**Background**

A large toy brand wants a small quadcopter with propeller guards, sold as a kit for beginners. They build it, learn to fly it indoors, and repair it after crashes. It is a cheap product. The brand reopens the price every year, so piece count, tooling and packing time must stay low. The maker runs a general plastics, light metalwork and assembly shop, with regional suppliers for machined, cast and pressed parts, electronics, textiles, finishing and packaging.

**Goals**

- 100,000 craft a year.
- Built with small hand screwdrivers, without glue or soldering. Small units may come ready assembled. A lead plugged into the wrong kind of socket must do no damage.
- Flight of 0.14 h on a charge, drawing 15 W at 3.7 V nominal, to suit the brand's existing charger.
- Full thrust of at least 1.4 times the weight.
- Control from the brand's existing 2.4 GHz handset at 70 m.
- Front and rear told apart in flight.
- Battery changed without tools.

**Constraints**

- Ready to fly, at most 380 x 380 x 90 mm and 130 g.
- The blades stay clear when any guard is pushed inward with 2.4 N, and when the craft meets a flat wall at 2 m/s.
- A landing at 20 g, taken as 11 N on each side of the landing gear.
- At least 25 mm free under the body for the brand's accessory camera. This takes 0.3 A through a keyed two-way plug of 1.25 mm pitch, reached from below.
- A blocked propeller must stop all motors. Electrical safety to EN 62115.
- Used indoors and in calm, dry weather outdoors.

**Design reasoning**

**What hovering costs**

The mass budget is 105 g, so each rotor holds up about 26 g. The energy asked for is 15 W x 0.14 h = 2.1 Wh, or 0.57 Ah at 3.7 V. That points to one 600 mAh lithium polymer pouch, 25 x 43 x 9 mm and about 16 g.

Propeller size decides whether 15 W can do it. The ideal hover power of a rotor falls as its diameter grows. At 26 g it is about 0.7 W for a 135 mm propeller and 1.7 W for a 55 mm one that a small motor could turn directly. Real blades need about twice that, so the small propellers would use nearly the whole budget before any motor loss. I take 135 mm.

**A small motor behind a gear**

A 135 mm propeller needs about 3 mN m in hover and 5 mN m at full thrust. A 7 x 20 mm brushed coreless motor gives 0.9 mN m at 40,000 rpm. One spur stage of 9 and 56 teeth, at 90 per cent, turns this into 0.9 x 6.22 x 0.9 = 5.0 mN m at 6,400 rpm. The estimate for 45 g of lift is 6,200 rpm, so the motor has only a little speed in hand.

The teeth are module 0.3, on centres of 9.75 mm. The tooth force is 5 mN m / 8.4 mm = 0.6 N, which a 2 mm face carries easily. The pinion is nylon and the gear acetal.

One acetal base holds the motor and two sintered bronze bushes, so a single moulding sets the gear centres. The bushes span 24.4 mm over their outer faces. With 0.04 mm of play the shaft can tilt enough to move a blade tip by 0.11 mm. Thrust lifts the gear's hub against the lower bush.

**Four equal arms on a square**

The rotors stand on a 170 mm square, which leaves 35 mm between neighbouring discs. Every arm has the same form, so one base, gear, shaft, guard and lens shape serves all four. Diagonal rotors turn the same way, which needs two hands of propeller. A raised dot marks the clockwise blades and their arms. Orange lenses mark the front and blue ones the rear. They face down and are hidden from above, so the two front guards are orange as well, from the same tool as the white ones.

**Guards that cover only the outside**

A full ring at 82.5 mm radius would just fit between its neighbours, too near the blades for a wall at 2 m/s. An arc over the outer side can stand at 102.5 mm. The ring's rim would be 518 mm long against 173 mm for the arc. In this section that is about 2.2 g more for each guard, of which the tie that an arc needs takes back 1.2 g. The arc wins. It spans about 96 degrees between its end beads and stands on three spokes.

The ties' cups over the beads come nearest to the blade tips, at 27.6 mm. With 20 mm less, a wall would reach the blades from about 0.5 m/s. The spokes are 3.4 mm wide and taper from 4.6 to 2.4 mm deep as the bending moment falls. If one spoke took the whole 2.4 N, its stress would be about 13 MPa at most, some way below the yield of polypropylene (PP).

Between two guards 154 mm would stay open to a table leg, or to a child's hand or face. A PP tie of about 1.2 g closes each gap. The cup at either end snaps down over a bead, as loose ends would only bend aside.

**Thin shells that give**

The body is two PP shells, 0.8 mm thick, parted at a level seam. ABS would be stiffer, but it is a sixth heavier at the same wall and cracks sooner in a crash. The lower shell carries the drives, the flight board and the skids. The upper one closes it with 16 screws driven from below. Pods and cowls are vented: at full throttle a motor takes 6.3 W and gives 3.8 W, so 2.5 W must leave as heat.

**The cell under a roof**

The cell goes in from below, then slides 19 mm forward into a pocket, so that its weight lies near the centre although the cover runs out at the tail. A roof separates most of it from the flight board, and no pin stands over its bare nose. The cover hinges at its front edge and snaps on two side catches. A sponge pad holds the cell up, and ribs 0.5 mm below it take a hard landing.

**Standing clear of the camera**

The belly stands 34 mm above the ground, and small studs on the cover take 1.6 mm of that. Two identical PP loops form the skids. They snap in from outside, and a key lets them in only when they lean outward. The camera's socket sits behind a port in the belly.

**Plugs for motors, lamps and switch**

The flight board carries the controller, six-axis gyro, receiver and motor switches. Motors use two-way plugs of 1.25 mm pitch, lamps two-way plugs of 1.5 mm, and the power switch a three-way plug with its middle way unused. Each arm carries two motor wires and two lamp wires. The antenna is a quarter-wave wire of about 31 mm.

The controller holds each motor to 2 A, the rating of its plug, and stops all four after 0.3 s at that limit. A slide switch at the tail cuts the drive.

**Moulds at this volume**

At 100,000 craft, and up to 400,000 of a piece, injection moulding suits every plastic part. It asks for even walls, draft and straight pulls, which is why the screw wells, peg sockets and bosses on the shells run vertically. The press seats need limits tighter than general moulding practice, so their core pins are cut to suit after the first shots. The rotor shaft is headed from stainless wire and ground. Motors, bushes, connectors, cell and screws are bought.

**Building and mending it**

Lenses and lamp boards go into the lower shell first, then the four drives, the flight board, the switch and the plugs. The upper shell closes over them. Skids, guards, ties, propellers, caps and battery follow from outside.

A propeller comes off with one screw. A motor costs 24 screws, because all four propellers must come off first, and each guard's screw also reaches into the upper shell. A broken skid means opening the shells, since its barbs lock inside.

**Check against the brief**

The model that follows still lacks the larger cell with its deeper bay, the broader guard seats, the deeper spokes and the stiffer ties called for below, and must not be released without them.

- **Size:** met, at about 376 x 376 x 81 mm over guards, skids and caps, of the 380 x 380 x 90 mm allowed.
- **Mass:** to be confirmed on the scales. The budget is 105 g, but the pieces add up to about 123 g. The larger cell adds about 3 g, and with its bay and the changes to guards and ties it must not take them past the 128 g that the thrust allows.
- **Power and flight time:** missed. Hover is estimated at 4.9 A, or 18 W, and 600 mAh / 4.9 A gives 0.12 h. At 128 g the current rises with the lift to 4.9 A x 128 / 123 = 5.1 A, or 19 W, so the craft needs a cell of at least 5.1 A x 0.14 h = 0.71 Ah and a deeper bay to hold it. Would the brand accept that draw, and does its charger suit such a cell?
- **Thrust:** to be tested. Four times 45 g against 123 g gives 1.5, but against 128 g only 1.4.
- **Range:** to be tested.
- **Guard push of 2.4 N:** to be tested. At an estimated 0.65 N/mm the rim moves 4 mm of the 27.6 mm. A tie bends about 27 mm at its middle, and would reach the blades at about 68 mm. Its stress is then 2.4 N x 159 mm / 4 / 3.13 mm³, or about 30 MPa, close to the yield of PP, so it may stay a little bent.
- **Wall at 2 m/s:** missed. At 128 g the craft brings 0.5 x 0.128 kg x (2 m/s)² = 0.26 J, but one guard has room to take up only 0.5 x 0.65 N/mm x (27.6 mm)² = 0.25 J. Its rim then takes 18 N, 32 mm above the seat, and tips the guard about the seat's edge, 2.2 mm from the screw. That pulls the screw with 18 N x 32 mm / 2.2 mm, or about 260 N. Its 4 mm of thread in PP may hold 200 N, enough for about 1.5 m/s, so a broader seat has to be worked out. The spokes would reach 13 MPa x 18 / 2.4 / 3 = 33 MPa if they shared the load, about the yield of PP (34 MPa), and rise some 12 mm of the 16 mm below the blades; deeper ones have to be worked out too, and whether they bear it is to be tested.
- **Landing:** to be tested. The skids should sag about 3 mm under 11 N. They are not made for a fall from half a metre.
- **Room for the camera:** met, with 32.4 mm under the studs and about 29 mm in that landing, against 25 mm; the deeper bay may take no more than the 4 mm between. Its plug and current are provided for.
- **Kit assembly:** met, with screws, snaps and plugs, but for the grip of the pushed-on propeller caps, which is to be tested. The three kinds of plug keep motor, lamp and switch leads apart. A motor plug would fit the camera's socket, but that is clipped in, facing down, before the motors are plugged in.
- **Front and rear:** met from above within a room. At 5 m the orange rims, 3.5 mm wide, span 3.5 / 5000 rad, or 2.4 minutes of arc, and the eye can part about one. From further off, and from below by the coloured lenses, it is to be tested.
- **Battery change:** to be tested. The cover has a notch for a fingernail, but the pull that frees its two catches still has to be worked out.
- **Blocked propeller:** to be tested. The limit relies on reading only 40 mV across a 20 milliohm shunt.
- **EN 62115:** to be tested, including whether a battery cover that opens without a tool is accepted.
- **Surroundings:** suited to dry use only, as nothing is sealed; flight outdoors is to be tested.
- **Volume:** the processes suit it.
- **Cost:** not costed. The 13 moulded shapes and 36 screws have to be priced, and the packing timed, before release.

Other weak spots remain. A tie begins to yield at 2.4 N x 34 / 30 = 2.7 N on its middle, and folds at about 1.7 times that, or 4.6 N. A hand or face that pushes so hard bends it to the blades, and so does a table leg from about 1.7 m/s. A stiffer tie has to be worked out, and whether the cups hold until it folds is to be tested. Fingers can still pass over and under the rims and ties, so the blow of a blade on a finger is to be tested. A drive of the wrong hand fits any pod, and only its lead colours tell. Some steep shut-offs in the lower shell's and cover's moulds will need upkeep.

design.py (build123d, millimetres) builds the pieces and their assembly, and ends with product, the parts list, where each made piece names the folder of its shop programs. Its other words: bodies: what moves as one, the first standing still; joins: how the copies of a body hold; joints: a tree, each at 0 in the pose drawn; after: joints that move first; holds_by: the pair that keeps a setting, or hand, or load; lifted: off the floor for this move; flexible: thin and springy; stops: copies that meet at the end of a range; couples: gears, screws, belts and cables; cables: drawn only; order: each copy with the way it comes from, and how far; show: about six seconds of the product at work; limbs: a latch, tab or flap that bends as part of its piece; yearly: how many are made in a year; spec: the ratings, loads, sizes and flows of such a product; aside: pushed off its place meanwhile; drives: what moves each axis; balances: it walks, flies, swims or balances; tolerances: datums, sizes and fits that matter, by piece. Part 1 of 2:

FILE: design.py
"""Toy quadcopter with propeller guards. It stands on its skids; the front (orange lamps) is -y."""
import math
from collections import namedtuple
from functools import cache
from itertools import accumulate

from build123d import *


# ---- Layout. Arm sizes are (s, w): along the arm from the craft's centre, and across it.
ROTOR_SQUARE = 170
ROTOR_S = ROTOR_SQUARE / math.sqrt(2)
ARMS = {"front left": 315, "front right": 225, "rear right": 135, "rear left": 45}
BLADE_ANGLES = {"front left": 41, "front right": 137, "rear right": 36.5, "rear left": 133}
CLOCKWISE = ("front left", "rear right")
DRAFT = 0.8

# ---- Shells
WALL = 0.8  # thin-wall PP, which fills to the pods and gives in a crash
SEAM, BELLY, ARM_FLOOR, POD_FLOOR = 49, 34, 43, 35
WAIST, POD_R = 36.5, 16
# Half an arm at the seam: s, w, then how the flank draws in below and above it (lean, tuck, depth of the tuck).
OUTLINE = [
    (WAIST / math.sqrt(2), WAIST / math.sqrt(2), (0.20, 2.7, 11.0), (0.18, 7.0, 13.0)),
    (29.5, 22.6, (0.20, 3.4, 10.5), (0.17, 7.3, 12.6)),
    (35.0, 19.8, (0.18, 5.6, 9.3), (0.15, 8.0, 11.6)),
    (42.0, 18.0, (0.15, 7.8, 8.0), (0.13, 8.8, 10.4)),
    (52.0, 16.3, (0.13, 8.4, 6.9), (0.12, 9.0, 9.3)),
    (65.0, 14.1, (0.12, 8.0, 6.3), (0.11, 8.4, 8.2)),
    (78.0, 11.9, (0.11, 6.9, 6.1), (0.10, 7.2, 7.3)),
    (88.0, 10.5, (0.10, 6.2, 6.0), (0.10, 6.3, 6.8)),
    (95.0, 10.3, (0.10, 6.1, 6.0), (0.10, 6.1, 6.7)),
    (102.0, 11.8, (0.10, 6.2, 6.0), (0.10, 6.3, 6.6)),
    (109.0, 14.2, (0.10, 6.4, 5.9), (0.10, 6.7, 6.5)),
    (115.0, 15.6, (0.10, 6.5, 5.8), (0.10, 7.0, 6.5)),
    (ROTOR_S, POD_R, (0.10, 6.5, 5.8), (0.10, 7.0, 6.5)),
]
FLANK_DEPTHS = [0, 1, 2, 3, 4, 5, 6, 7.5, 9, 10.5, 12, 13.5, 15]
RAMP = [(36.5, BELLY - 1), (46, 39.5), (53, ARM_FLOOR)]  # the two facets from the belly up to an arm's floor
CUP = [(POD_FLOOR, 11.9, 4.2, 9.8), (46, 12.9, 6.4, 10.6)]  # gear cup: z, radius, then radius and distance of the lobe under the motor
CUP_CREASE = 1.2  # the blend between cup and lobe
CROWN = [(0, 63.5), (28, 62.6), (46, 60.2), (68, 57.4), (95, 55.7), (142, 55.2)]  # r, z of the back
CANOPY = [(60, 24.5, 29), (63, 21.3, 25.6), (65.5, 16.6, 20.2), (67.4, 10.2, 12.6), (68.3, 4, 5)]  # z, half width, half length
COWL = [(53, 8.2, 6.4, 18), (67.2, 6.2, 5.6, 11.4)]  # over tower and motor, sized as the cup
RIM, LAND, LIP_H, LIP_PLAY = 1.1, 0.5, 0.8, 0.1  # stepped joint of the shells
LENS_ENDS = [(61.8, 6.8), (93.2, 4.0)]  # s and radius of the window's two ends
VENTS, VENT_S, VENT_PITCH, VENT_W, VENT_SLANT = 7, 61.6, 3.8, 1.4, 16
VENT_FIRST, VENT_LAST = (10, 3.7), (7.5, 2.8)  # w and length
POD_SLOTS = [(9.5, 1.9, 19, 73), (9.5, 1.9, 108, 155), (6.4, 1.7, 29, 64), (6.4, 1.7, 117, 141)]  # radius, width, from, to
PINION_PORT, SHAFT_PORT, PORT_RING = 4.2, 5.5, 7.8
PIP, PIP_ARM_S, PIP_BLADE_R = (2.4, 0.5), 95, 17  # a raised dot pairs the clockwise propellers with their arms

# ---- Screws for plastics
SCREW_D, SCREW_L, LONG_SCREW_L = 1.7, 5, 10
PILOT, CLEAR, WELL, BOSS = 1.3, 1.9, 3.5, 3.4
SHELL_SCREWS = [(41.5, 13), (41.5, -13), (89.4, 6.9), (89.4, -6.9)]
PILOT_TOPS = [55.7, 55.7, 52.6, 52.6]
WELL_SEAT, BOSS_JOINT = 46.2, 47.2
BASE_SCREW_S, BASE_SCREW_SEAT = 101.1, 44.4
SMALL_D, SMALL_PILOT, SMALL_CLEAR, LAMP_SCREW_L, BOARD_SCREW_L = 1.4, 1.1, 1.6, 4, 5
PROP_SCREW_D, PROP_SCREW_L = 1.2, 5

# ---- Battery bay and cover
BAY_X, BAY_FRONT, CEILING = 14.4, -14.5, 46.2
HATCH = (18, 28.5)  # y of the only opening in the bay's roof, behind the cell and the board, which the battery socket is passed through
NOTCHES = [(-11.3, -6.5, 15.4), (13, 18, 16.2), (8, 9.3, 15.4)]  # beside the cover: y from, y to, x
CAMERA_PORT = (15.5, 18.7, -5.4, -0.9)
BELLY_VENT, BELLY_VENT_R = (-20.7, 2.3), 4.3
COVER_GAP, COVER_FRONT, LUG_FRONT = 0.3, -13.3, -13.6  # between its lugs the cover ends so near the pivots that its edge swings clear of the cell
COVER_SLOTS, COVER_SLOT_X, COVER_SLOT = (2.7, 12.4), 6.7, (10.6, 4)
COVER_STUDS, COVER_STUD_X, COVER_STUD = (-8.2, 25.6), 7, (2.6, 1.1, 1.6)  # y; x; outside, bore, height
COVER_RIDGE_Y = 28.9
PIVOT_Y, PIVOT_Z, PIVOT_D, PIVOT_X = -12.7, 35.65, 1.6, 16.6
CATCH_Y, CATCH_W, CATCH_SILL, CATCH_BITE, CATCH_T = 22.6, 7, 42, 0.7, 1.4
CATCH_RETURN, CATCH_LEAD, CATCH_LAND = 55, 25, 0.3  # the barb's two ramps, in degrees from the pull, and the land between them
NAIL_NOTCH = (8, 1.6)
CELL, CELL_FRONT, CELL_HEAD = (25, 43, 9), -27, 6
CELL_SLIDE = 19  # aft, until its nose is clear of the belly and the open cover
CELL_PLAY, GUIDE_FLARE, GUIDE_Y = 0.6, 30, 4  # round the cell; the guides' lead-in; the rear pair of guides
CELL_Z = CEILING - CELL[2]  # the cell lies against the roof
CELL_REST = CELL_Z - 0.5  # top of the ribs below it
CELL_PAD, CELL_PAD_Y, CELL_RIBS = (22, 6, 3.5), -3.5, (7.5, 15.1)  # the sponge is drawn at its free size, midway between cover and cell, which squeeze it by a third
PAD_GRIP = 0.6

# ---- Drive, about the rotor's axis
MODULE, PINION_TEETH, GEAR_TEETH, SHIFT, BACKLASH = 0.3, 9, 56, 0.5, 0.1
PINION_TOOTH, GEAR_TOOTH = (0.75, 1.5), (1.05, 1.2)  # addendum and dedendum in modules: they mesh with the centres 0.1 out either way
CENTRES = MODULE * (PINION_TEETH + GEAR_TEETH) / 2
MOTOR_D, MOTOR_L, MOTOR_Z, MOTOR_SHAFT_D = 7, 20, 42.8, 1
MOTOR_KNURL = (1.08, 12, 3)  # diameter, ridges, length
PINION_Z, GEAR_Z, GEAR_HUB_Z = (37, 41.6), (39, 41), (37, 42.8)
GEAR_HUB_D = (4.8, 4)  # below, the hub is wider than the shaft's head, so that its gates lie outside the seat
BUSH, BUSH_GRIP = (2, 4, 2), 0.08
SHAFT_D, SHAFT_TOP, SHAFT_HEAD, CROSS_HOLE = 2, 76.8, (3.4, 0.8), 1.3  # the gear is pressed down to the head
SHAFT_Z = (GEAR_HUB_Z[0] - SHAFT_HEAD[1], SHAFT_TOP)
KNURL_D, JOURNAL_D, KNURL_Z = 2.1, 1.96, (38, 42.4)  # in the gear and the bushes
GEAR_BORE = KNURL_D - 0.06
FLAT, FLAT_Z, FLAT_PLAY = 0.7, 70.5, 0.03  # the flat that clocks and drives the propeller: from the axis, lower end, play in the hub
TOWER_Z, TOWER_D = (43, 67.4), 5.5
DECK_Z, DECK_T, DECK_R, BASE_RIB = 45.2, 1, (11.2, 12.1), 0.85
SLEEVE_TOP, SLEEVE_D, MOTOR_GRIP, CRUSH_GRIP, MOTOR_SEAT_H = 55, 8.7, 0.08, 0.09, 2.8

# ---- Propeller: radius, leading edge, trailing edge, height of the chord's middle, blade angle, thickness
BLADE = [(2, 2.0, -2.0, 74.0, 20, 2.0), (7, 4.6, -5.4, 73.9, 21, 1.4), (12, 7.0, -10.2, 73.6, 19, 1.15), (17, 7.9, -11.9, 73.6, 16.5, 1.0),
         (34, 7.1, -9.7, 74.4, 13.7, 0.9), (51, 6.3, -7.5, 75.2, 11.2, 0.85), (68, 5.5, -5.3, 76.0, 9, 0.82)]
BLADE_KNEE = 3  # the row at which the root has spread to the full chord
PROP_D, BLADE_EDGE, BLADE_CAMBER, TIP_R = 135, 0.72, 0.05, 3.2
HUB_D, HUB_Z, SPIGOT, CROSS_Z, CROSS_SEAT = 6, (67.6, 76.2), (4.05, 2.2), 74.4, 2.5
CAP_H, CAP_BORE, CAP_GRIP, CAP_LAND = 4.8, 4.1, 0.08, 1.2  # the spigot guides the cap and grips it on a short land: on and off with about 30 N

# ---- Limits of the moulded press seats, under and over their sizes: each grips at both of its limits
GEAR_LIMITS, PINION_LIMITS, BUSH_SEAT_LIMITS, MOTOR_SEAT_LIMITS = (-0.065, 0), (-0.03, 0.03), (-0.025, 0.05), (-0.05, 0.035)
CAP_BORE_LIMITS, CAP_LAND_LIMITS = (-0.05, 0.025), (-0.025, 0.05)

# ---- Guard, about the rotor's axis
GUARD_R, GUARD_Z, GUARD_ARC, GUARD_SECTION = 102.5, 77, 34, (3.5, 2.6)
BEAD, BEAD_D = (65.6, 73.5), 4.4
BEAD_X, BEAD_Y = (ROTOR_SQUARE / 2 + (BEAD[0] + side * BEAD[1]) / math.sqrt(2) for side in (-1, 1))  # the same bead from the craft's centre
TIE_CUP, TIE_SLOT = (6.8, -0.9, 3.3), (19, 2, 1.45)  # cup: diameter, foot and top from the bead's middle; slot for the rim: angle, half width, top
SPOKE = [(16.5, 42.6), (21, 42.6), (50, 50.5), (95.8, 66.5), (GUARD_R - 2.8, GUARD_Z), (GUARD_R, GUARD_Z)]  # r, z
SPOKE_BENDS, SPOKE_W, SPOKE_ANGLE = (12, 120, 5, 1.8), 3.4, 34
SPOKE_DEPTHS = (4.6, 3.4, 2.4)  # at root, knee and rim: they follow the bending moment, and would let the rim reach the blades at about 19 N
GUARD_SCREW_R, GUARD_PEG, GUARD_SEAT, GUARD_UNDERSIDE, GUARD_SCREW_SEAT = 17.4, (14.8, 6.3), 45, 40.2, 43.2
PEG_D, PEG_H, EAR_TOP = 2.6, 2.6, 54.8

# ---- Skid
FOOT, FOOT_D = (20.6, 24.5), 6.4
SKID_PEG, SKID_BARB, SKID_SLIT, SKID_ROOT = (4.4, 8), 0.4, 1.2, 2.6  # a peg that snaps in from outside, split only above its solid root
SKID_ROOM = 0.25  # between the socket's rim and the barbs with the foot seated, so that they always click in
SKID_KEY = (2.9, 1)  # reach and width of the key on that root, which lets a skid in only when it leans outward
SKID_X, SKID_SECTION, TIE_Z = 27.2, (3.4, 2.4), 31.4
SKID_TOE, SKID_STEP, SKID_ARCH = 34, 22.8, 1.5

# ---- Boards and plugs
BOARD, BOARD_Y, BOARD_Z, BOARD_HOLES = (38, 33, 1), -2.7, 49.3, (16.4, 13.6)  # screwed down hard on four posts
POST_WEB = (2.2, 2.4)  # reach and width of the web that joins each front post to the flared guide beside it
LAMP_BOARD, LAMP_BOARD_S, LAMP_SCREW_S = (56, 5, 0.8), 41.5, 44
LAMP_BOARD_Z = DECK_Z - LAMP_BOARD[2]
SWITCH, SWITCH_Y, KNOB, KNOB_TIP, SWITCH_TRAVEL = (8.5, 3.7, 3.5), 31.2, (1.5, 1.5), 38.7, 2  # SS-12D00 G4
SWITCH_BOARD = (18, 7, 0.8)
SWITCH_BOARD_Z = CEILING + WALL + SWITCH_BOARD[1] / 2
SWITCH_PINS, SWITCH_PADS = [(x, SEAM - SWITCH_BOARD_Z) for x in (-2.5, 0, 2.5)], [(-6, 1.9), (-6, -0.4)]
# Motors, lamps and switch each have their own kind of plug, so that their leads can't be swapped.
Connector = namedtuple("Connector", "ways pitch body offset mated pin tail hole")  # offset: from the pins to the body's middle; mated: height with the plug in
MOTOR_PLUG = Connector(ways=2, pitch=1.25, body=(4.25, 3.2, 4.2), offset=0.45, mated=5, pin=0.35, tail=2.3, hole=0.5)  # Molex PicoBlade, two-way
LAMP_PLUG = Connector(ways=2, pitch=1.5, body=(4.5, 3.5, 4.5), offset=-0.45, mated=5.6, pin=0.5, tail=2.7, hole=0.73)  # JST ZH, two-way
SWITCH_PLUG = MOTOR_PLUG._replace(ways=3, body=(5.5, *MOTOR_PLUG.body[1:]))  # Molex PicoBlade, three-way, with the middle way unused
CAMERA_PLUG, PLUG_GRIP = MOTOR_PLUG, 0.03
QUARTERS = {name: (round(math.sqrt(2) * math.cos(math.radians(a))), round(math.sqrt(2) * math.sin(math.radians(a)))) for name, a in ARMS.items()}
# Pins and wire ends stand beside the bay or over its roof, never over the bare nose of the cell.
MOTOR_SOCKETS = {name: (16.4 * sx, 8.3 * sy, 90 * sx) for name, (sx, sy) in QUARTERS.items()}  # x, y and turn; pin 1 is plus on all
LAMP_SOCKETS = {name: (16.4 * sx, 2.8 * sy, -90 * sx) for name, (sx, sy) in QUARTERS.items()}
SWITCH_SOCKET, BATTERY_PADS, ANTENNA_PAD = (-5.2, 13.9, 0), [(0.6, 13.9), (4.6, 13.9)], (4.7, -10.6)
CAMERA_PADS = [(9.2, 14.4), (11.4, 14.4)]
SOCKETS = {MOTOR_PLUG: list(MOTOR_SOCKETS.values()), LAMP_PLUG: list(LAMP_SOCKETS.values()), SWITCH_PLUG: [SWITCH_SOCKET]}
LAMP_PADS = [(8, 1.2), (8, -1.2)]
LAMP_WIRE_RISES = (2.8, 4.4)  # above the plug: minus crosses over plus
COUPLING, COUPLING_AT, COUPLING_GRIP = (9, 6.6, 4.6), (1, 23.6, BELLY + WALL), 3  # battery connector at 2.0 mm pitch, as it is tucked in behind the cell
LEAD_D, LEAD_GRIP, LEAD_X, LEAD_YS = 1.3, 0.15, -13.7, (30.5, 31.8)  # the craft's battery leads drop into the bay behind and beside the cell's way
CAMERA_SOCKET = (5.2, 3.1, 7)
CAMERA_AT = ((CAMERA_PORT[0] + CAMERA_PORT[1]) / 2, (CAMERA_PORT[2] + CAMERA_PORT[3]) / 2, BELLY + WALL)
CAMERA_CLIP_W, CAMERA_CLIP_T, CAMERA_BARB = 3, 0.9, 0.8
CAMERA_ROOM = 0.25  # between the seated socket and the barb, so that the clip always clicks in

MIN_Z = (Align.CENTER, Align.CENTER, Align.MIN)
SLOPE = math.tan(math.radians(DRAFT))


# ---------------------------------------------------------------- shared forms
def pin(d, x, y, tip, root, draft=DRAFT):
    """A boss or core pin along z: d across at its tip, with draft toward its root."""
    way = 1 if root > tip else -1
    return Solid.make_cone(d / 2, d / 2 + abs(root - tip) * math.tan(math.radians(draft)), abs(root - tip), Plane((x, y, tip), z_dir=(0, 0, way)))


def rod(d, x, y, z0, z1):
    return Solid.make_cylinder(d / 2, z1 - z0, Plane((x, y, z0)))


def lead_in(d, x, y, z, way, size=0.3):
    """The chamfer at the mouth of a bore that runs from z along way."""
    return Solid.make_cone(d / 2 + size + 0.1, d / 2 - 0.1, size + 0.2, Plane((x, y, z - 0.1 * way), z_dir=(0, 0, way)))


def block(x0, x1, y0, y1, z0, z1):
    return Solid.make_box(abs(x1 - x0), abs(y1 - y0), abs(z1 - z0), Plane((min(x0, x1), min(y0, y1), min(z0, z1))))


def rib(x0, x1, y0, y1, tip, root):
    """A rib along z: that rectangle at its tip, with draft toward its root."""
    (x0, x1), (y0, y1) = sorted((x0, x1)), sorted((y0, y1))
    faces = [Wire.make_polygon([(x0 - g, y0 - g, z), (x1 + g, y0 - g, z), (x1 + g, y1 + g, z), (x0 - g, y1 + g, z)]) for z, g in ((tip, 0), (root, abs(root - tip) * SLOPE))]
    return Solid.make_loft(faces, ruled=True)


def drop(big, small, z):
    """The outline round two circles (x, radius) on the x axis."""
    (xa, ra), (xb, rb) = big, small
    way, c = math.copysign(1, xb - xa), (ra - rb) / (xb - xa)
    a1, a2, b1, b2 = (Vector(x + r * c, side * r * math.sqrt(1 - c * c), z) for x, r in (big, small) for side in (1, -1))
    return Wire([Edge.make_three_point_arc(a1, (xa - way * ra, 0, z), a2), Edge.make_line(a2, b2), Edge.make_three_point_arc(b2, (xb + way * rb, 0, z), b1), Edge.make_line(b1, a1)])


def keyhole(big, small, blend, z):
    """The outline round a circle of radius big and a lobe (x, radius) on its -x side, with both creases blended."""
    (x, r), reach = small, big + blend
    along = (reach ** 2 - (r + blend) ** 2 + x * x) / (2 * x)
    origin, lobe, edges, ends = Vector(0, 0, z), Vector(x, 0, z), [], []
    for side in (1, -1):
        centre = Vector(along, side * math.sqrt(reach ** 2 - along ** 2), z)
        a, b = (centre + (to - centre).normalized() * blend for to in (origin, lobe))
        edges.append(Edge.make_three_point_arc(a, centre + ((a + b) / 2 - centre).normalized() * blend, b))
        ends.append((a, b))
    (a1, b1), (a2, b2) = ends
    return Wire([Edge.make_three_point_arc(a2, (big, 0, z), a1), edges[0], Edge.make_three_point_arc(b1, (x - r, 0, z), b2), edges[1]])


def on_arms(*shapes, s=0):
    return [Rot(0, 0, angle) * Pos(s, 0, 0) * shape for angle in ARMS.values() for shape in shapes]


def flank(row, depth, side):
    """How far the flank lies inside the seam at that depth."""
    lean, tuck, reach = row[2 if side < 0 else 3]
    return lean * depth + tuck * (1 - math.exp(-(depth / reach) ** 2.5))


def contour(z, insets):
    """The four-armed outline at height z, each station drawn in by its inset."""
    half = [Vector(*row[:2]) for row in OUTLINE]
    near = [Vector(half[1].Y, half[1].X), *half]
    ways = [((b - a).normalized() + (c - b).normalized()).normalized() for a, b, c in zip(near, near[1:], near[2:])] + [Vector(1, 0)]
    points = [Vector(p.X + way.Y * inset, p.Y - way.X * inset, z) for p, way, inset in zip(half, ways, insets)]
    run = [0, *accumulate((b - a).length for a, b in zip(half, half[1:]))]
    side = Edge.make_spline(points[::-1] + [Vector(p.Y, p.X, z) for p in points[1:]], [Vector(-1, 0, 0), Vector(0, 1, 0)],
                            parameters=[run[-1] - r for r in run[::-1]] + [run[-1] + r for r in run[1:]], scale=False)
    r = points[-1].Y
    turns = [math.pi * k / 8 for k in range(9)]
    pod = Edge.make_spline([Vector(ROTOR_S + r * math.sin(a), -r * math.cos(a), z) for a in turns], [Vector(r, 0, 0), Vector(-r, 0, 0)], parameters=turns, scale=False)
    return Wire([edge.rotate(Axis.Z, angle) for angle in sorted(ARMS.values()) for edge in (pod, side)])


def flanks(side, wall):
    """The shell's flanks below (-1) or above (1) the seam, wall inside the skin; the wall thickens to the rim."""
    def inset(row, depth):
        slope = (flank(row, depth + 0.4 * wall + 0.05, side) - flank(row, depth + 0.4 * wall, side)) / 0.05
        return flank(row, depth, side) + (wall * math.hypot(1, slope) if depth else wall) + wall * (RIM / WALL - 1) * math.exp(-(depth / 2) ** 2)
    return Solid.make_loft([contour(SEAM + side * depth, [inset(row, depth) for row in OUTLINE]) for depth in FLANK_DEPTHS])


def band(inset0, z0, inset1, z1):
    return Solid.make_loft([contour(z, [inset] * len(OUTLINE)) for z, inset in ((z0, inset0), (z1, inset1))], ruled=True)


def pod_form(rows, wall, side, edge):
    """About the rotor's axis: the cup below, round with a lobe under the motor, or the teardrop cowl above; its closed end is rounded."""
    closed, outlines = 0 if side < 0 else 1, []
    for k, (z, r, nose_r, nose) in enumerate(rows):
        big, small, level = r - wall * 1.05, (-nose, nose_r - wall * 1.15), z - side * wall * (k == closed)
        outlines.append(keyhole(big, small, CUP_CREASE + wall, level) if side < 0 else drop((0, big), small, level))
    with BuildPart() as form:
        add(Solid.make_loft(outlines, ruled=True))
        fillet(form.faces().sort_by(Axis.Z)[-closed].edges(), edge - wall)
    return form.part


@cache
def lower_form(wall=0):
    """The lower shell as one solid, or the room that lies wall inside it."""
    with BuildPart() as ramp:
        with BuildSketch(Plane.XZ):
            lift = [(s - 0.4 * wall, z + wall) for s, z in RAMP]
            Polygon(*lift[::-1], (lift[0][0], BELLY - 3), (ROTOR_S + 20, BELLY - 3), (ROTOR_S + 20, ARM_FLOOR + wall), align=None)
        extrude(amount=20, both=True)
    body, cup = flanks(-1, wall), pod_form(CUP, wall, -1, 1.3)
    with BuildPart() as form:
        add(body)
        if wall:
            add(block(-150, 150, -150, 150, BELLY - 5, BELLY + wall), mode=Mode.SUBTRACT)
        add(on_arms(ramp.part), mode=Mode.SUBTRACT)
        add(on_arms(cup, s=ROTOR_S))
    return form.part


@cache
def upper_form(wall=0):
    """The upper shell as one solid, or the room that lies wall inside it."""
    with BuildPart() as sky:
        with BuildSketch(Plane.XZ):
            with BuildLine():
                back = Spline(*[(r, z - wall) for r, z in CROWN], tangents=((1, 0), (1, 0)))
                Polyline(back @ 1, (CROWN[-1][0], 70), (0, 70), back @ 0)
            make_face()
        revolve(axis=Axis.Z)
    with BuildPart() as canopy:
        for z, half_width, half_length in CANOPY:
            with BuildSketch(Plane.XY.offset(z - wall)):
                Ellipse(half_width - 0.45 * wall, half_length - 0.45 * wall)
        loft()
    body, cowl = flanks(1, wall), pod_form(COWL, wall, 1, 2.2)
    with BuildPart() as form:
        add(body)
        add(sky.part, mode=Mode.SUBTRACT)
        add([canopy.part, *on_arms(cowl, s=ROTOR_S)])
    return form.part


def involute(teeth, shift, tooth, phase=0):
    """A gear's outline with one tooth centred on that angle."""
    pitch, angle = MODULE * teeth / 2, math.radians(20)
    base, root, tip = pitch * math.cos(angle), pitch + MODULE * (shift - tooth[1]), pitch + MODULE * (shift + tooth[0])
    inv = lambda r: math.tan(a := math.acos(min(base / r, 1))) - a
    half = lambda r: (MODULE * (math.pi / 2 + 2 * shift * math.tan(angle)) - BACKLASH / 2) / (2 * pitch) + inv(pitch) - inv(r)
    at = lambda r, a: (r * math.cos(a), r * math.sin(a), 0)
    low, edges = max(base, root), []
    for k in range(teeth):
        a, step = math.radians(phase) + 2 * math.pi * k / teeth, 2 * math.pi / teeth
        for side in (-1, 1):
            edges.append(Edge.make_three_point_arc(*(at(r, a + side * half(r)) for r in (low, (low + tip) / 2, tip))))
            if root < base:
                edges.append(Edge.make_line(at(root, a + side * half(low)), at(low, a + side * half(low))))
        edges.append(Edge.make_line(at(tip, a - half(tip)), at(tip, a + half(tip))))
        edges.append(Edge.make_line(at(root, a + half(low)), at(root, a + step - half(low))))
    return Face(Wire(edges))


def lens_outline(grow, z):
    return Face(drop(*[(s, r + grow) for s, r in LENS_ENDS], z))


def both(x, y):
    return [(sx * x, sy * y) for sx in (1, -1) for sy in (1, -1)]


BOARD_POSTS = [(x, BOARD_Y + y) for x, y in both(*BOARD_HOLES)]
GUARD_PEGS = [(GUARD_PEG[0], side * GUARD_PEG[1]) for side in (1, -1)]
SKID_SOCKET_TOP = BELLY + SKID_PEG[1]
ROOF = CEILING + WALL
GUIDE_X = CELL[0] / 2 + CELL_PLAY
FLARE_SLOPE = math.tan(math.radians(GUIDE_FLARE))
CAMERA_TOP = CAMERA_AT[2] + CAMERA_SOCKET[2]
SILL_X = BAY_X + (CEILING - CATCH_SILL) * SLOPE
BARB_Z = CATCH_SILL + 0.03 + CATCH_BITE / math.tan(math.radians(CATCH_RETURN))


def knob_slot():
    reach, high = (KNOB[0] + SWITCH_TRAVEL) / 2 + 0.5, KNOB[1] / 2 + 0.35
    return block(-reach, reach, WAIST - 2, WAIST + 2, SEAM - high, SEAM + high)


# ---------------------------------------------------------------- shells
@cache
def arm_openings():
    """What is cut through one arm from below: lens window, vents and the slots of the pod's floor."""
    with BuildPart() as cut:
        extrude(lens_outline(0, ARM_FLOOR - 1), amount=WALL + 1.2, dir=(0, 0, 1))
        with BuildSketch(Plane.XY.offset(ARM_FLOOR - 1)):
            for k in range(VENTS):
                w, length = (a + (b - a) * k / (VENTS - 1) for a, b in zip(VENT_FIRST, VENT_LAST))
                for side in (1, -1):
                    with Locations((VENT_S + k * VENT_PITCH, side * w)):
                        SlotOverall(length, VENT_W, rotation=side * (90 + VENT_SLANT))
        extrude(amount=SEAM - ARM_FLOOR + 0.5)
        with BuildSketch(Plane((ROTOR_S, 0, POD_FLOOR - 1))):
            for r, width, start, end in POD_SLOTS:
                for side in (1, -1):
                    SlotArc(Edge.make_circle(r, start_angle=min(side * start, side * end), end_angle=max(side * start, side * end)), width)
            with Locations((-CENTRES, 0)):
                Circle(PINION_PORT / 2)
        extrude(amount=WALL + 1.6)
    return cut.solids()


def arm_wells():
    """The screw wells of one arm and the sockets for its guard's pegs."""
    wells = [pin(WELL, s, w, WELL_SEAT, BELLY) for s, w in SHELL_SCREWS] + [pin(WELL, BASE_SCREW_S, 0, BASE_SCREW_SEAT, ARM_FLOOR - 1)]
    return wells + [rod(PEG_D + 0.1, ROTOR_S + x, y, GUARD_SEAT - 0.2, GUARD_SEAT + PEG_H + 0.3) for x, y in GUARD_PEGS]


def bay_opening():
    return rib(-BAY_X, BAY_X, BAY_FRONT, WAIST + 6, CEILING, BELLY - 1)


def bay_notches():
    """Notches beside the cover, and the windows in the bay's walls that carry its pivots."""
    top = BELLY + WALL + 0.6
    notches = [block(side * (BAY_X - 1), side * x, y0, y1, BELLY - 1, top) for y0, y1, x in NOTCHES for side in (1, -1)]
    play = PIVOT_D / 2 + 0.1
    return notches + [block(side * (BAY_X - 1), side * (BAY_X + WALL + 0.25), PIVOT_Y - play, PIVOT_Y + play, BELLY - 1, PIVOT_Z + play) for side in (1, -1)]


def skid_keyways(grow=0):
    reach, half = SKID_KEY[0] + 0.1 + grow, SKID_KEY[1] / 2 + 0.1 + grow
    return [block(x, x + math.copysign(reach, x), y - half, y + half, BELLY - 1, BELLY + SKID_ROOT + 0.2 + grow) for x, y in both(*FOOT)]


def nose_box():
    """The pocket over the belly that takes the cell's nose: flared guides at its sides, a wall across its whole end, and two ramps below."""
    def outline(grow, z, past):
        x, mouth = GUIDE_X + grow, BAY_X + grow
        half = [(x, CELL_FRONT - CELL_PLAY - grow), (x, BAY_FRONT - (BAY_X - GUIDE_X) / FLARE_SLOPE), (mouth, BAY_FRONT), (mouth, BAY_FRONT + past)]
        return Wire.make_polygon([(a, b, z) for a, b in half] + [(-a, b, z) for a, b in half[::-1]])
    top = CEILING - 1
    lean = (top - BELLY) * SLOPE
    with BuildPart() as ramp:
        with BuildSketch(Plane.YZ.offset(7)):
            start, end = BAY_FRONT - 0.4, CELL_FRONT - CELL_PLAY - 0.4
            Polygon((end, BELLY), (start, BELLY), (start, BELLY + WALL), (start - (CELL_REST - BELLY - WALL) / FLARE_SLOPE, CELL_REST), (end, CELL_REST), align=None)
        extrude(amount=0.7)
    web = Pos(BOARD_HOLES[0], BOARD_Y - BOARD_HOLES[1]) * Rot(0, 0, -GUIDE_FLARE) * rib(-POST_WEB[0], 0, -POST_WEB[1] / 2, POST_WEB[1] / 2, top, BELLY)
    with BuildPart() as box:
        add(Solid.make_loft([outline(WALL + lean / 2, BELLY, 0.2), outline(WALL - lean / 2, top, 0.2)], ruled=True))
        add(Solid.make_loft([outline(-lean / 2, BELLY - 1, 1), outline(lean / 2, top + 1, 1)], ruled=True), mode=Mode.SUBTRACT)
        add([ramp.part, ramp.part.mirror(Plane.YZ), web, web.mirror(Plane.YZ)])
        add([rib(x - 0.35, x + 0.35, -WAIST, CELL_FRONT - CELL_PLAY - 0.4, top - 3, BELLY) for x in (-5, 5)])  # buttresses
    return box.part


def cell_guides():
    """A pad on each wall of the bay, with a lead-in at both ends and below."""
    depth, foot = BAY_X + 0.3 - GUIDE_X, BELLY + WALL + 2.6
    run = depth / FLARE_SLOPE
    faces = [Wire.make_polygon([(x + (CEILING - z) * SLOPE, GUIDE_Y + way * (half + (z - foot) * SLOPE), z) for way, z in ((-1, low), (1, low), (1, CEILING + 0.3), (-1, CEILING + 0.3))])
             for x, half, low in ((GUIDE_X, 0.3, foot + run), (GUIDE_X + depth, 0.3 + run, foot))]
    pad = Solid.make_loft(faces, ruled=True)
    return [pad, pad.mirror(Plane.YZ)]


def lead_slot():
    """A dog-leg from the hatch to a dead end that grips both battery leads: a pull on the plug only seats them deeper."""
    half, jog = (LEAD_D - LEAD_GRIP) / 2, HATCH[1] + 1.35
    mouth = LEAD_X + 1.7
    return [block(x0, x1, y0, y1, CEILING - 1, ROOF + 3) for x0, x1, y0, y1 in (
        (mouth - half, mouth + half, HATCH[1] - 1, jog + half), (LEAD_X - half, mouth + half, jog - half, jog + half), (LEAD_X - half, LEAD_X + half, jog - half, LEAD_YS[1] + LEAD_D / 2))]


def camera_holder():
    """Two ribs and a clip keep the camera's socket behind its port."""
    x, y, ends = CAMERA_PORT[1], CAMERA_AT[1], CAMERA_SOCKET[0] / 2 + 0.1
    with BuildPart() as holder:
        with BuildSketch(Plane.XZ.offset(-y)):
            catch = CAMERA_TOP + CAMERA_ROOM
            Polygon((x + 0.1, BELLY), (x + CAMERA_CLIP_T + 0.2, BELLY), (x + CAMERA_CLIP_T, catch + 1.8), (x + 0.3, catch + 1.8),
                    (x - CAMERA_BARB, catch + 0.3), (x - CAMERA_BARB, catch), (x, catch), align=None)
        extrude(amount=CAMERA_CLIP_W / 2, both=True)
        add([rib(BAY_X + 0.4, x - 0.6, y + side * ends, y + side * (ends + 0.7), BELLY + WALL + 4, BELLY) for side in (1, -1)])
    return holder.solids()


@cache
def make_lower_shell():
    inside = ARM_FLOOR - 9
    with BuildPart() as lug:  # seat of a guard, outside the pod
        add([pin(4.2, x, y, GUARD_SEAT, SEAM) for x, y in GUARD_PEGS] + [pin(4.4, GUARD_SCREW_R, 0, GUARD_SEAT, SEAM)])
        add(rib(13, 16.2, -GUARD_PEG[1], GUARD_PEG[1], GUARD_SEAT, SEAM))
    with BuildPart() as ledge:  # carries and centres a motor base
        add([rib(DECK_R[0] - 0.3, POD_R, -0.35, 0.35, DECK_Z, POD_FLOOR), rib(DECK_R[1] + 0.1, POD_R, -0.35, 0.35, DECK_Z + 1.4, DECK_Z - 0.5)])
    arm = [pin(WELL + 1.4, s, w, BOSS_JOINT, inside) for s, w in SHELL_SCREWS]
    arm += [pin(WELL + 1.4, BASE_SCREW_S, 0, DECK_Z, ARM_FLOOR), pin(3, LAMP_SCREW_S, 0, LAMP_BOARD_Z, inside)]
    arm += [rib(s - 0.35, s + 0.35, w + math.copysign(2, w), w + math.copysign(6, w), BOSS_JOINT - 0.2, inside) for s, w in SHELL_SCREWS]
    pod = [pin(4.1, x, y, SEAM - 0.3, ARM_FLOOR) for x, y in GUARD_PEGS]
    pod.append(rod(SHAFT_PORT + 1.5, 0, 0, POD_FLOOR, GEAR_Z[0] - 0.5))  # a collar, clear of the running gear, that keeps it in mesh while the propeller is off
    pod += [Rot(0, 0, a) * ledge.part for a in (-90, 0, 90)]
    with BuildPart() as bay:  # battery bay, lead grip, switch holder and board posts
        add(rib(-BAY_X - WALL, BAY_X + WALL, BAY_FRONT, WAIST + 4, ROOF, BELLY))
        add(block(-BAY_X, BAY_X, *HATCH, CEILING - 0.5, ROOF + 1), mode=Mode.SUBTRACT)
        add(rib(-BAY_X - 2, BAY_X + 2, CATCH_Y - CATCH_W / 2 - 0.5, CATCH_Y + CATCH_W / 2 + 0.5, CATCH_SILL, ROOF + 1), mode=Mode.SUBTRACT)
        add(block(-BAY_X, BAY_X, BAY_FRONT - 1, BAY_FRONT + 0.05, BELLY - 1, ROOF + 1), mode=Mode.SUBTRACT)
        add(block(LEAD_X - 1.4, LEAD_X + 1.4, HATCH[1], LEAD_YS[1] + LEAD_D / 2 + WALL, ROOF - 0.2, ROOF + 2))
        add(lead_slot(), mode=Mode.SUBTRACT)
        for side in (1, -1):
            x = side * SWITCH_BOARD[0] / 2
            add(rib(x - side, x + side * 0.9, SWITCH_Y - SWITCH_BOARD[2] - 0.9, SWITCH_Y + 0.9, ROOF + 3, ROOF - 0.2))
            y = CATCH_Y - CATCH_W / 2 + 1
            add(rib(side * (BAY_X + 0.4), side * (BAY_X + 4.4), y - 0.35, y + 0.35, CATCH_SILL - 0.4, BELLY))  # with the skid socket's tie, it stiffens the catch's sill
        add(block(-SWITCH_BOARD[0] / 2 - 0.1, SWITCH_BOARD[0] / 2 + 0.1, SWITCH_Y - SWITCH_BOARD[2] - 0.1, SWITCH_Y + 0.1, ROOF, ROOF + 4), mode=Mode.SUBTRACT)
        add([pin(3.1, x, y, BOARD_Z, BELLY) for x, y in BOARD_POSTS])
        add([nose_box(), *camera_holder()])
        add(rod(2 * BELLY_VENT_R + 1, *BELLY_VENT, BELLY, BELLY + WALL + 0.3))
        for x, y in both(*FOOT):  # skid sockets, tied to the bay and ribbed outward
            out = math.copysign(1, x)
            add(pin(SKID_PEG[0] + 1.9, x, y, SKID_SOCKET_TOP, BELLY))
            add(rib(out * (BAY_X + 0.4 if y > 0 else GUIDE_X + 0.4), x + out * 7, y - 0.35, y + 0.35, SKID_SOCKET_TOP - 0.4, BELLY))
            add(rib(x, x + out * (SKID_KEY[0] + 0.9), y - 1.4, y + 1.4, BELLY + SKID_ROOT + 1, BELLY))
    with BuildPart() as room:
        add(lower_form(WALL))
        add(on_arms(*arm) + on_arms(*pod, s=ROTOR_S) + bay.solids(), mode=Mode.SUBTRACT)
    with BuildPart() as vent:  # six slits in a round recess
        with BuildSketch(Plane((*BELLY_VENT, BELLY - 1))):
            with PolarLocations(2.6, 6, start_angle=30):
                SlotOverall(2.1, 1, rotation=90)
        extrude(amount=WALL + 1.5)
        add(rod(2 * BELLY_VENT_R, *BELLY_VENT, BELLY - 1, BELLY + 0.3))
    lip = band(LAND + LIP_PLAY, SEAM, LAND + LIP_PLAY + 0.08, SEAM + LIP_H) - band(RIM, SEAM, RIM, SEAM + LIP_H)
    holes = [rod(CLEAR, s, w, WELL_SEAT - 1, BOSS_JOINT + 0.1) for s, w in SHELL_SCREWS]
    holes += [rod(CLEAR, BASE_SCREW_S, 0, ARM_FLOOR, DECK_Z + 0.1), pin(CLEAR, ROTOR_S + GUARD_SCREW_R, 0, SEAM + 0.01, GUARD_SEAT - 1)]
    holes += [rod(SMALL_PILOT, LAMP_SCREW_S, 0, LAMP_BOARD_Z - 4.4, LAMP_BOARD_Z + 1)]
    holes += [rod(SHAFT_PORT, ROTOR_S, 0, POD_FLOOR - 1, GEAR_Z[0])]
    with BuildPart() as shell:
        add(lower_form())
        add(on_arms(lug.part, s=ROTOR_S) + on_arms(pin(PORT_RING, ROTOR_S, 0, POD_FLOOR - 0.3, POD_FLOOR + 0.3)))
        add(room.part, mode=Mode.SUBTRACT)
        add(lip)
        add(on_arms(*arm_openings(), *arm_wells(), *holes), mode=Mode.SUBTRACT)
        add([bay_opening(), knob_slot(), *bay_notches(), *vent.solids(), block(*CAMERA_PORT, BELLY - 1, BELLY + WALL + 0.2)], mode=Mode.SUBTRACT)
        add(cell_guides())
        add([pin(SKID_PEG[0] + 0.1, x, y, SKID_SOCKET_TOP + 0.1, BELLY - 1, 0.55).fuse(lead_in(SKID_PEG[0] + 0.3, x, y, BELLY, 1)) for x, y in both(*FOOT)]
            + skid_keyways() + [rod(SMALL_PILOT, x, y, BOARD_Z - BOARD_SCREW_L, BOARD_Z + 1).fuse(lead_in(SMALL_PILOT, x, y, BOARD_Z, -1, 0.2)) for x, y in BOARD_POSTS], mode=Mode.SUBTRACT)
    return shell.part


@cache
def make_upper_shell():
    top = CANOPY[-1][0]
    arm = [pin(BOSS, s, w, BOSS_JOINT, top) for s, w in SHELL_SCREWS]
    arm += [rib(s - 0.35, s + 0.35, w + math.copysign(1, w), w + math.copysign(6, w), SEAM + 1.4, top) for s, w in SHELL_SCREWS]
    (root_s, root_w), (neck_s, neck_w) = SHELL_SCREWS[0], SHELL_SCREWS[2]
    arm += [rib(root_s - 0.35, root_s + 0.35, -root_w, root_w, 57.5, top), rib(neck_s - 0.35, neck_s + 0.35, -neck_w, neck_w, 53.4, top)]
    motor_stop = ROTOR_S - CENTRES + MOTOR_D / 2 - 0.8
    arm.append(rib(motor_stop - 0.35, motor_stop + 0.35, -2.5, 2.5, MOTOR_Z + MOTOR_L + 0.4, top))  # keeps the motor in its sleeve
    keeper = rib(-0.35, 0.35, SWITCH_Y - 2.5, WAIST, ROOF + SWITCH_BOARD[1] + 0.1, top)  # holds the switch board down
    with BuildPart() as room:
        add(upper_form(WALL))
        add(on_arms(*arm) + [keeper], mode=Mode.SUBTRACT)
    with BuildPart() as ear:  # takes a guard's screw
        add(pin(4.2, GUARD_SCREW_R, 0, EAR_TOP, SEAM))
        fillet(ear.edges().filter_by(GeomType.CIRCLE).sort_by(Axis.Z)[-1], 1)
        add(rib(10, GUARD_SCREW_R, -1.1, 1.1, SEAM + 4.4, SEAM))
    rebate = band(LAND - 0.01, SEAM - 0.1, LAND + 0.09, SEAM + LIP_H + 0.1)
    pilots = [(s, w, z, BOSS_JOINT) for (s, w), z in zip(SHELL_SCREWS, PILOT_TOPS)] + [(ROTOR_S + GUARD_SCREW_R, 0, EAR_TOP - 0.9, SEAM)]
    holes = [pin(PILOT - 0.1, s, w, end, mouth - 1, 0.6).fuse(lead_in(PILOT, s, w, mouth, 1)) for s, w, end, mouth in pilots]
    with BuildPart() as cowl_holes:  # for the tower, and slots that let the motor's heat out
        with BuildSketch(Plane((ROTOR_S, 0, COWL[1][0] - WALL - 0.2))):
            Circle(TOWER_D / 2 + 0.3)
            with Locations((-CENTRES - 1.2, 0)):
                with GridLocations(2.2, 0, 3, 1):
                    SlotOverall(4.6, 1.1, rotation=90)
        extrude(amount=WALL + 1)
    with BuildPart() as shell:
        add(upper_form())
        back = dict(CROWN)[PIP_ARM_S]
        add(on_arms(ear.part, s=ROTOR_S) + [Rot(0, 0, ARMS[name]) * pin(PIP[0], PIP_ARM_S, 0, back + PIP[1], back - 0.3) for name in CLOCKWISE])
        add(room.part, mode=Mode.SUBTRACT)
        add(rebate, mode=Mode.SUBTRACT)
        add(on_arms(*[pin(BOSS, s, w, BOSS_JOINT, SEAM + LIP_H + 0.1) for s, w in SHELL_SCREWS]))
        add(on_arms(*holes, *cowl_holes.solids()) + [knob_slot()], mode=Mode.SUBTRACT)
    return shell.part


def make_battery_cover():
    half, inner = BAY_X - COVER_GAP, BELLY + WALL
    with BuildPart() as catch:  # a springy tongue whose barb rides over the bay's wall
        with BuildSketch(Plane.XZ.offset(-CATCH_Y)):
            barb, neck = SILL_X + CATCH_BITE, half + 0.1
            root = BARB_Z - (barb - neck) / math.tan(math.radians(CATCH_RETURN))
            tip = BARB_Z + CATCH_LAND + (barb - neck) / math.tan(math.radians(CATCH_LEAD))
            Polygon((half - CATCH_T, inner - 0.2), (half, inner - 0.2), (half, inner), (neck, root), (barb, BARB_Z),
                    (barb, BARB_Z + CATCH_LAND), (neck, tip), (half - 0.9, tip), align=None)
        extrude(amount=CATCH_W / 2, both=True)
    with BuildPart() as pivot:
        add([block(half - 1.2, half, LUG_FRONT, PIVOT_Y + 1.6, inner - 0.2, PIVOT_Z), block(half - 1.2, half, LUG_FRONT, COVER_FRONT, BELLY, inner)])
        with Locations(Location((half - 1.1, PIVOT_Y, PIVOT_Z), (0, 90, 0))):
            Cylinder(PIVOT_D / 2, PIVOT_X - half + 1.1, align=MIN_Z)
        chamfer(pivot.edges().filter_by(GeomType.CIRCLE).sort_by(Axis.X)[-1], 0.25)
    studs = [(side * COVER_STUD_X, y) for y in COVER_STUDS for side in (1, -1)]
    skin, room = lower_form(), lower_form(WALL)
    with BuildPart() as cover:
        add(skin)
        add(block(-half, half, COVER_FRONT, WAIST + 6, BELLY - 1, CEILING - 0.1), mode=Mode.INTERSECT)
        add(room, mode=Mode.SUBTRACT)
        add([catch.part, pivot.part, catch.part.mirror(Plane.YZ), pivot.part.mirror(Plane.YZ)])
        add(block(-NAIL_NOTCH[0] / 2, NAIL_NOTCH[0] / 2, HATCH[1], WAIST + 6, CEILING - 0.1 - NAIL_NOTCH[1], CEILING), mode=Mode.SUBTRACT)
        add([rib(-11, 11, y - 0.4, y + 0.4, CELL_REST, inner - 0.2) for y in CELL_RIBS])  # they take the cell in a hard landing
        tie = CATCH_Y - CATCH_W / 2 + 0.6
        add(rib(-half + 0.8, half - 0.8, tie - 0.4, tie + 0.4, inner + 1.2, inner - 0.2))  # stiffens the plate between the catches
        add([rib(side * (half - 1), side * (half - 0.2), PIVOT_Y + 1.2, tie - 1.9, inner + 2, inner - 0.2) for side in (1, -1)])
        with BuildSketch(Plane((0, CELL_PAD_Y, inner))):  # a frame that grips the sponge pad
            RectangleRounded(CELL_PAD[0] - PAD_GRIP + 1.4, CELL_PAD[1] - PAD_GRIP + 1.4, 1.4)
            RectangleRounded(CELL_PAD[0] - PAD_GRIP, CELL_PAD[1] - PAD_GRIP, 0.7, mode=Mode.SUBTRACT)
        extrude(amount=1.4)
        add(rib(-6, 6, CELL_FRONT + CELL[1] + CELL_PLAY, CELL_FRONT + CELL[1] + CELL_PLAY + 0.8, CELL_Z + 3, inner - 0.2))  # keeps the cell from sliding back
        add([pin(COVER_STUD[0], x, y, BELLY - COVER_STUD[2], BELLY + 0.2) for x, y in studs])
        add(rib(-half + 2, half - 2, COVER_RIDGE_Y - 0.4, COVER_RIDGE_Y + 0.4, BELLY - 0.7, BELLY + 0.2))  # finger ridge
        with BuildSketch(Plane.XY.offset(BELLY - COVER_STUD[2])):
            with Locations(*[(side * COVER_SLOT_X, y) for y in COVER_SLOTS for side in (1, -1)]):
                SlotOverall(*COVER_SLOT)
            with Locations(*studs):
                Circle(COVER_STUD[1] / 2)
        extrude(amount=COVER_STUD[2] + WALL + 0.1, mode=Mode.SUBTRACT)
    return cover.part


@cache
def make_lens():
    crown, flange = ARM_FLOOR - 1.6, ARM_FLOOR + WALL
    with BuildPart() as hollow:
        extrude(lens_outline(-0.1 - WALL, crown + WALL), amount=LAMP_BOARD_Z - crown - WALL, dir=(0, 0, 1))
        fillet(hollow.faces().sort_by(Axis.Z)[0].edges(), 1)
    with BuildPart() as lens:
        extrude(lens_outline(-0.1, crown), amount=flange - crown, dir=(0, 0, 1))
        fillet(lens.faces().sort_by(Axis.Z)[0].edges(), 1.8)
        with BuildSketch(Plane.XY.offset(flange)):  # flange behind the window, clear of the screw wells
            add(lens_outline(0.6, 0))
            with Locations(*SHELL_SCREWS[2:]):
                Circle(WELL / 2 + 0.85, mode=Mode.SUBTRACT)
        extrude(amount=LAMP_BOARD_Z - flange)
        add(hollow.part, mode=Mode.SUBTRACT)
    return lens.part

# ---------------------------------------------------------------- drive
def make_motor_base():
    top, tail, floor = DECK_Z + DECK_T, BASE_SCREW_S - ROTOR_S, MOTOR_Z - WALL
    stop = COWL[1][0] - WALL - 0.1
    with BuildPart() as gusset:
        with BuildSketch(Plane.XZ):
            Polygon((2, DECK_Z), (DECK_R[0] + 0.4, DECK_Z), (DECK_R[0] + 0.4, top), (5.5, top + 1.2), (2, top + 5), align=None)
        extrude(amount=1, both=True)
        add(rib(0, DECK_R[1], -BASE_RIB / 2, BASE_RIB / 2, top + 5.5, DECK_Z - 1), mode=Mode.INTERSECT)
    with BuildPart() as crush:  # carries the seat's grip on up the sleeve, where the bore has draft
        add(rib(0, MOTOR_D / 2 + 0.3, -0.1, 0.1, SLEEVE_TOP - 0.6, MOTOR_Z - 0.2))
        add(block(-1, (MOTOR_D - CRUSH_GRIP) / 2, -1, 1, MOTOR_Z - 1, SLEEVE_TOP), mode=Mode.SUBTRACT)
    with BuildPart() as base:
        with BuildSketch(Plane.XY.offset(DECK_Z)):
            Circle(DECK_R[1])
            Circle(DECK_R[0], mode=Mode.SUBTRACT)
            with Locations((tail - 0.3, 0)):
                SlotOverall(12, 3.2)  # its end holds the lamp board down
        extrude(amount=DECK_T)
        add([Rot(0, 0, a) * gusset.part for a in (-90, 0, 90)])
        add([pin(TOWER_D, 0, 0, TOWER_Z[1], DECK_Z), pin(TOWER_D + 0.3, 0, 0, TOWER_Z[0], DECK_Z)])
        add([pin(SLEEVE_D, -CENTRES, 0, SLEEVE_TOP, DECK_Z), pin(SLEEVE_D, -CENTRES, 0, floor, DECK_Z)])
        add([rib(-CENTRES, -2, -BASE_RIB / 2, BASE_RIB / 2, SLEEVE_TOP - 1, DECK_Z), rib(-4.2, -2, -BASE_RIB / 2, BASE_RIB / 2, stop, SLEEVE_TOP - 1.5)])  # web, and its stop under the cowl
        add([pin(BOSS, tail, 0, DECK_Z + 4.8, DECK_Z), rib(tail, -CENTRES, -BASE_RIB / 2, BASE_RIB / 2, DECK_Z + 4, DECK_Z)])
        seat, bore = MOTOR_Z + MOTOR_SEAT_H, MOTOR_D - MOTOR_GRIP
        add([rod(bore, -CENTRES, 0, MOTOR_Z, seat), pin(bore, -CENTRES, 0, seat, SLEEVE_TOP, 0.55),
             lead_in(MOTOR_D + 0.1, -CENTRES, 0, SLEEVE_TOP, -1, 0.2), rod(PINION_PORT, -CENTRES, 0, floor, MOTOR_Z)], mode=Mode.SUBTRACT)
        add(rib(-CENTRES - 1.2, -CENTRES + 1.2, -6, 6, top + 2.5, SLEEVE_TOP + 1), mode=Mode.SUBTRACT)  # the sleeve's split, which also bares the can to the air
        add([Pos(-CENTRES, 0) * Rot(0, 0, a) * crush.part for a in (45, 135, 225, 315)])
        add([pin(3, 0, 0, TOWER_Z[0] + 1, TOWER_Z[1]), rod(PILOT, tail, 0, DECK_Z, DECK_Z + 5)], mode=Mode.SUBTRACT)
        for z, way in zip(TOWER_Z, (1, -1)):
            add([rod(BUSH[1] - BUSH_GRIP, 0, 0, *sorted((z, z + way * BUSH[2]))), lead_in(BUSH[1], 0, 0, z, way, 0.15)], mode=Mode.SUBTRACT)
    return base.part


def make_main_gear():
    outline, middle = involute(GEAR_TEETH, -SHIFT, GEAR_TOOTH, phase=180), sum(GEAR_Z) / 2
    with BuildPart() as gear:
        extrude(Pos(0, 0, GEAR_Z[0]) * outline, amount=GEAR_Z[1] - GEAR_Z[0], dir=(0, 0, 1))
        add([pin(14, 0, 0, middle + way * 0.45, middle + way * 2) for way in (1, -1)], mode=Mode.SUBTRACT)
        add([pin(d, 0, 0, z, middle) for d, z in zip(GEAR_HUB_D, GEAR_HUB_Z)])
        with BuildSketch(Plane.XY.offset(GEAR_Z[0])):
            with PolarLocations(4.3, 6):
                Circle(1.1)
        extrude(amount=2, mode=Mode.SUBTRACT)
        add([rod(GEAR_BORE, 0, 0, *GEAR_HUB_Z), lead_in(KNURL_D, 0, 0, GEAR_HUB_Z[0], 1, 0.2)], mode=Mode.SUBTRACT)
    return gear.part


def make_pinion():
    outline = involute(PINION_TEETH, SHIFT, PINION_TOOTH, phase=180 / PINION_TEETH)
    with BuildPart() as pinion:
        extrude(Pos(0, 0, PINION_Z[0]) * outline, amount=PINION_Z[1] - PINION_Z[0], dir=(0, 0, 1))
        add([rod(MOTOR_SHAFT_D - 0.01, 0, 0, *PINION_Z), lead_in(MOTOR_SHAFT_D, 0, 0, PINION_Z[1], -1, 0.1)], mode=Mode.SUBTRACT)
    return pinion.part


def make_rotor_shaft():
    (z0, z1), head, knurl, journal = SHAFT_Z, SHAFT_HEAD[0] / 2, KNURL_D / 2, JOURNAL_D / 2
    with BuildPart() as shaft:
        with BuildSketch(Plane.XZ):
            Polygon((0, z0), (head - 0.2, z0), (head, z0 + 0.2), (head, GEAR_HUB_Z[0]), (knurl, GEAR_HUB_Z[0]), (knurl, KNURL_Z[1]), (journal, KNURL_Z[1]),
                    (journal, z1 - 0.3), (journal - 0.2, z1), (0, z1), align=None)
        revolve(axis=Axis.Z)
        add(block(-SHAFT_D, SHAFT_D, -SHAFT_D, -FLAT, FLAT_Z, z1 + 1), mode=Mode.SUBTRACT)
        with Locations(Location((0, 0, CROSS_Z), (90, 0, 0))):
            Cylinder(CROSS_HOLE / 2, 4, mode=Mode.SUBTRACT)
    return shaft.part


def blade_line(row):
    """Leading edge, middle and trailing edge of a blade's camber line."""
    r, lead, trail, z, angle, _ = row
    rise = (lead - trail) / 2 * math.tan(math.radians(angle))
    return Vector(r, lead, z + rise), Vector(r, (lead + trail) / 2, z + BLADE_CAMBER * (lead - trail)), Vector(r, trail, z - rise)


def cross_hole(reach=HUB_D):
    """Pilot and head seat of the screw that pins a propeller to its shaft."""
    along = Plane((0, 0, CROSS_Z), z_dir=(0, -1, 0))
    return [Solid.make_cylinder(0.48, HUB_D + 1, along.offset(-HUB_D / 2 - 0.5)), Solid.make_cylinder(1.3, reach, along.offset(CROSS_SEAT))]


@cache
def make_propeller_ccw():
    sections = []
    for row in BLADE:
        (lead, middle, trail), edge, half = blade_line(row), Vector(0, 0, BLADE_EDGE / 2), Vector(0, 0, row[5] / 2)
        sections.append(Wire([Edge.make_three_point_arc(lead + edge, middle + half, trail + edge), Edge.make_line(trail + edge, trail - edge),
                              Edge.make_three_point_arc(trail - edge, middle - half, lead - edge), Edge.make_line(lead - edge, lead + edge)]))
    with BuildPart() as tip:
        with BuildSketch(Plane.XY.offset(HUB_Z[0])):
            with Locations((PROP_D / 2, 0.1)):
                Rectangle(2 * TIP_R, 20)
                RectangleRounded(20, BLADE[-1][1] - BLADE[-1][2] + 0.9, TIP_R, align=(Align.MAX, Align.CENTER), mode=Mode.SUBTRACT)
        extrude(amount=15)
    with BuildPart() as blade:
        add([Solid.make_loft(sections[:BLADE_KNEE + 1]), Solid.make_loft(sections[BLADE_KNEE:])])
        add(tip.part, mode=Mode.SUBTRACT)
    with BuildPart() as key:  # the flat in the bore, with a ramp that leads the shaft's flat on to it
        with BuildSketch(Plane.YZ):
            face, back = -FLAT - FLAT_PLAY, -SHAFT_D / 2 - 0.1
            Polygon((back, FLAT_Z + 0.2), (face, FLAT_Z + 1.2), (face, SHAFT_TOP + 0.1), (back, SHAFT_TOP + 0.1), align=None)
        extrude(amount=SHAFT_D / 2, both=True)
    with BuildPart() as prop:
        with BuildSketch(Plane.XZ):  # the bore ends on the shaft's top, where the cross holes are in line
            (z0, z1), r, neck, land = HUB_Z, HUB_D / 2, SPIGOT[0] / 2, (CAP_BORE + CAP_GRIP) / 2
            Polygon((SHAFT_D / 2 + 0.3, z0), (r - 0.15, z0), (r, 72.8), (r, 75.2), (r - 0.02, z1), (land, z1), (land, z1 + CAP_LAND), (neck, z1 + CAP_LAND + 0.35), (neck, z1 + SPIGOT[1] - 0.3),
                    (neck - 0.2, z1 + SPIGOT[1]), (0, z1 + SPIGOT[1]), (0, SHAFT_TOP), (SHAFT_D / 2, SHAFT_TOP), (SHAFT_D / 2, z0 + 0.4), align=None)
        revolve(axis=Axis.Z)
        add([blade.part, Rot(0, 0, 180) * blade.part, key.part])
        add(cross_hole(), mode=Mode.SUBTRACT)
    return prop.part


def make_propeller_cw():
    other_hand = make_propeller_ccw()
    with BuildPart() as prop:
        add(other_hand)
        mirror(about=Plane.YZ, mode=Mode.REPLACE)
        row = next(row for row in BLADE if row[0] == PIP_BLADE_R)
        x, y, z = blade_line(row)[1]
        add([pin(PIP[0], side * (x + PIP[0]), -side * y, z + row[5] / 2 + PIP[1] + 0.2, z + 0.3) for side in (1, -1)])
    return prop.part


def make_propeller_cap():
    r, bore = HUB_D / 2, CAP_BORE / 2
    with BuildPart() as cap:
        with BuildSketch(Plane.XZ):
            with BuildLine():
                Polyline((0, CAP_H), (0, CAP_H - 1), (0.6, CAP_H - 1))
                RadiusArc((0.6, CAP_H - 1), (bore, SPIGOT[1] + 0.1), 1.6)
                Polyline((bore, SPIGOT[1] + 0.1), (bore, 0.25), (bore + 0.2, 0), (r, 0), (r - 0.05, SPIGOT[1]))
                RadiusArc((r - 0.05, SPIGOT[1]), (0.7, CAP_H), -2.7)
                Line((0.7, CAP_H), (0, CAP_H))
            make_face()
        revolve(axis=Axis.Z)
    return cap.part


# ---------------------------------------------------------------- guard and skid
def spoke_line():
    with BuildLine(Plane.XZ) as path:
        FilletPolyline(*SPOKE, radius=SPOKE_BENDS)
    return path.wire()


def spoke_section(at, way, depth):
    """An ellipse across a spoke."""
    circle = Wire([Edge.make_circle(0.5)])
    return Plane(at, x_dir=(0, 1, 0), z_dir=way) * circle.transform_geometry(Matrix([[SPOKE_W, 0, 0, 0], [0, depth, 0, 0], [0, 0, 1, 0]]))
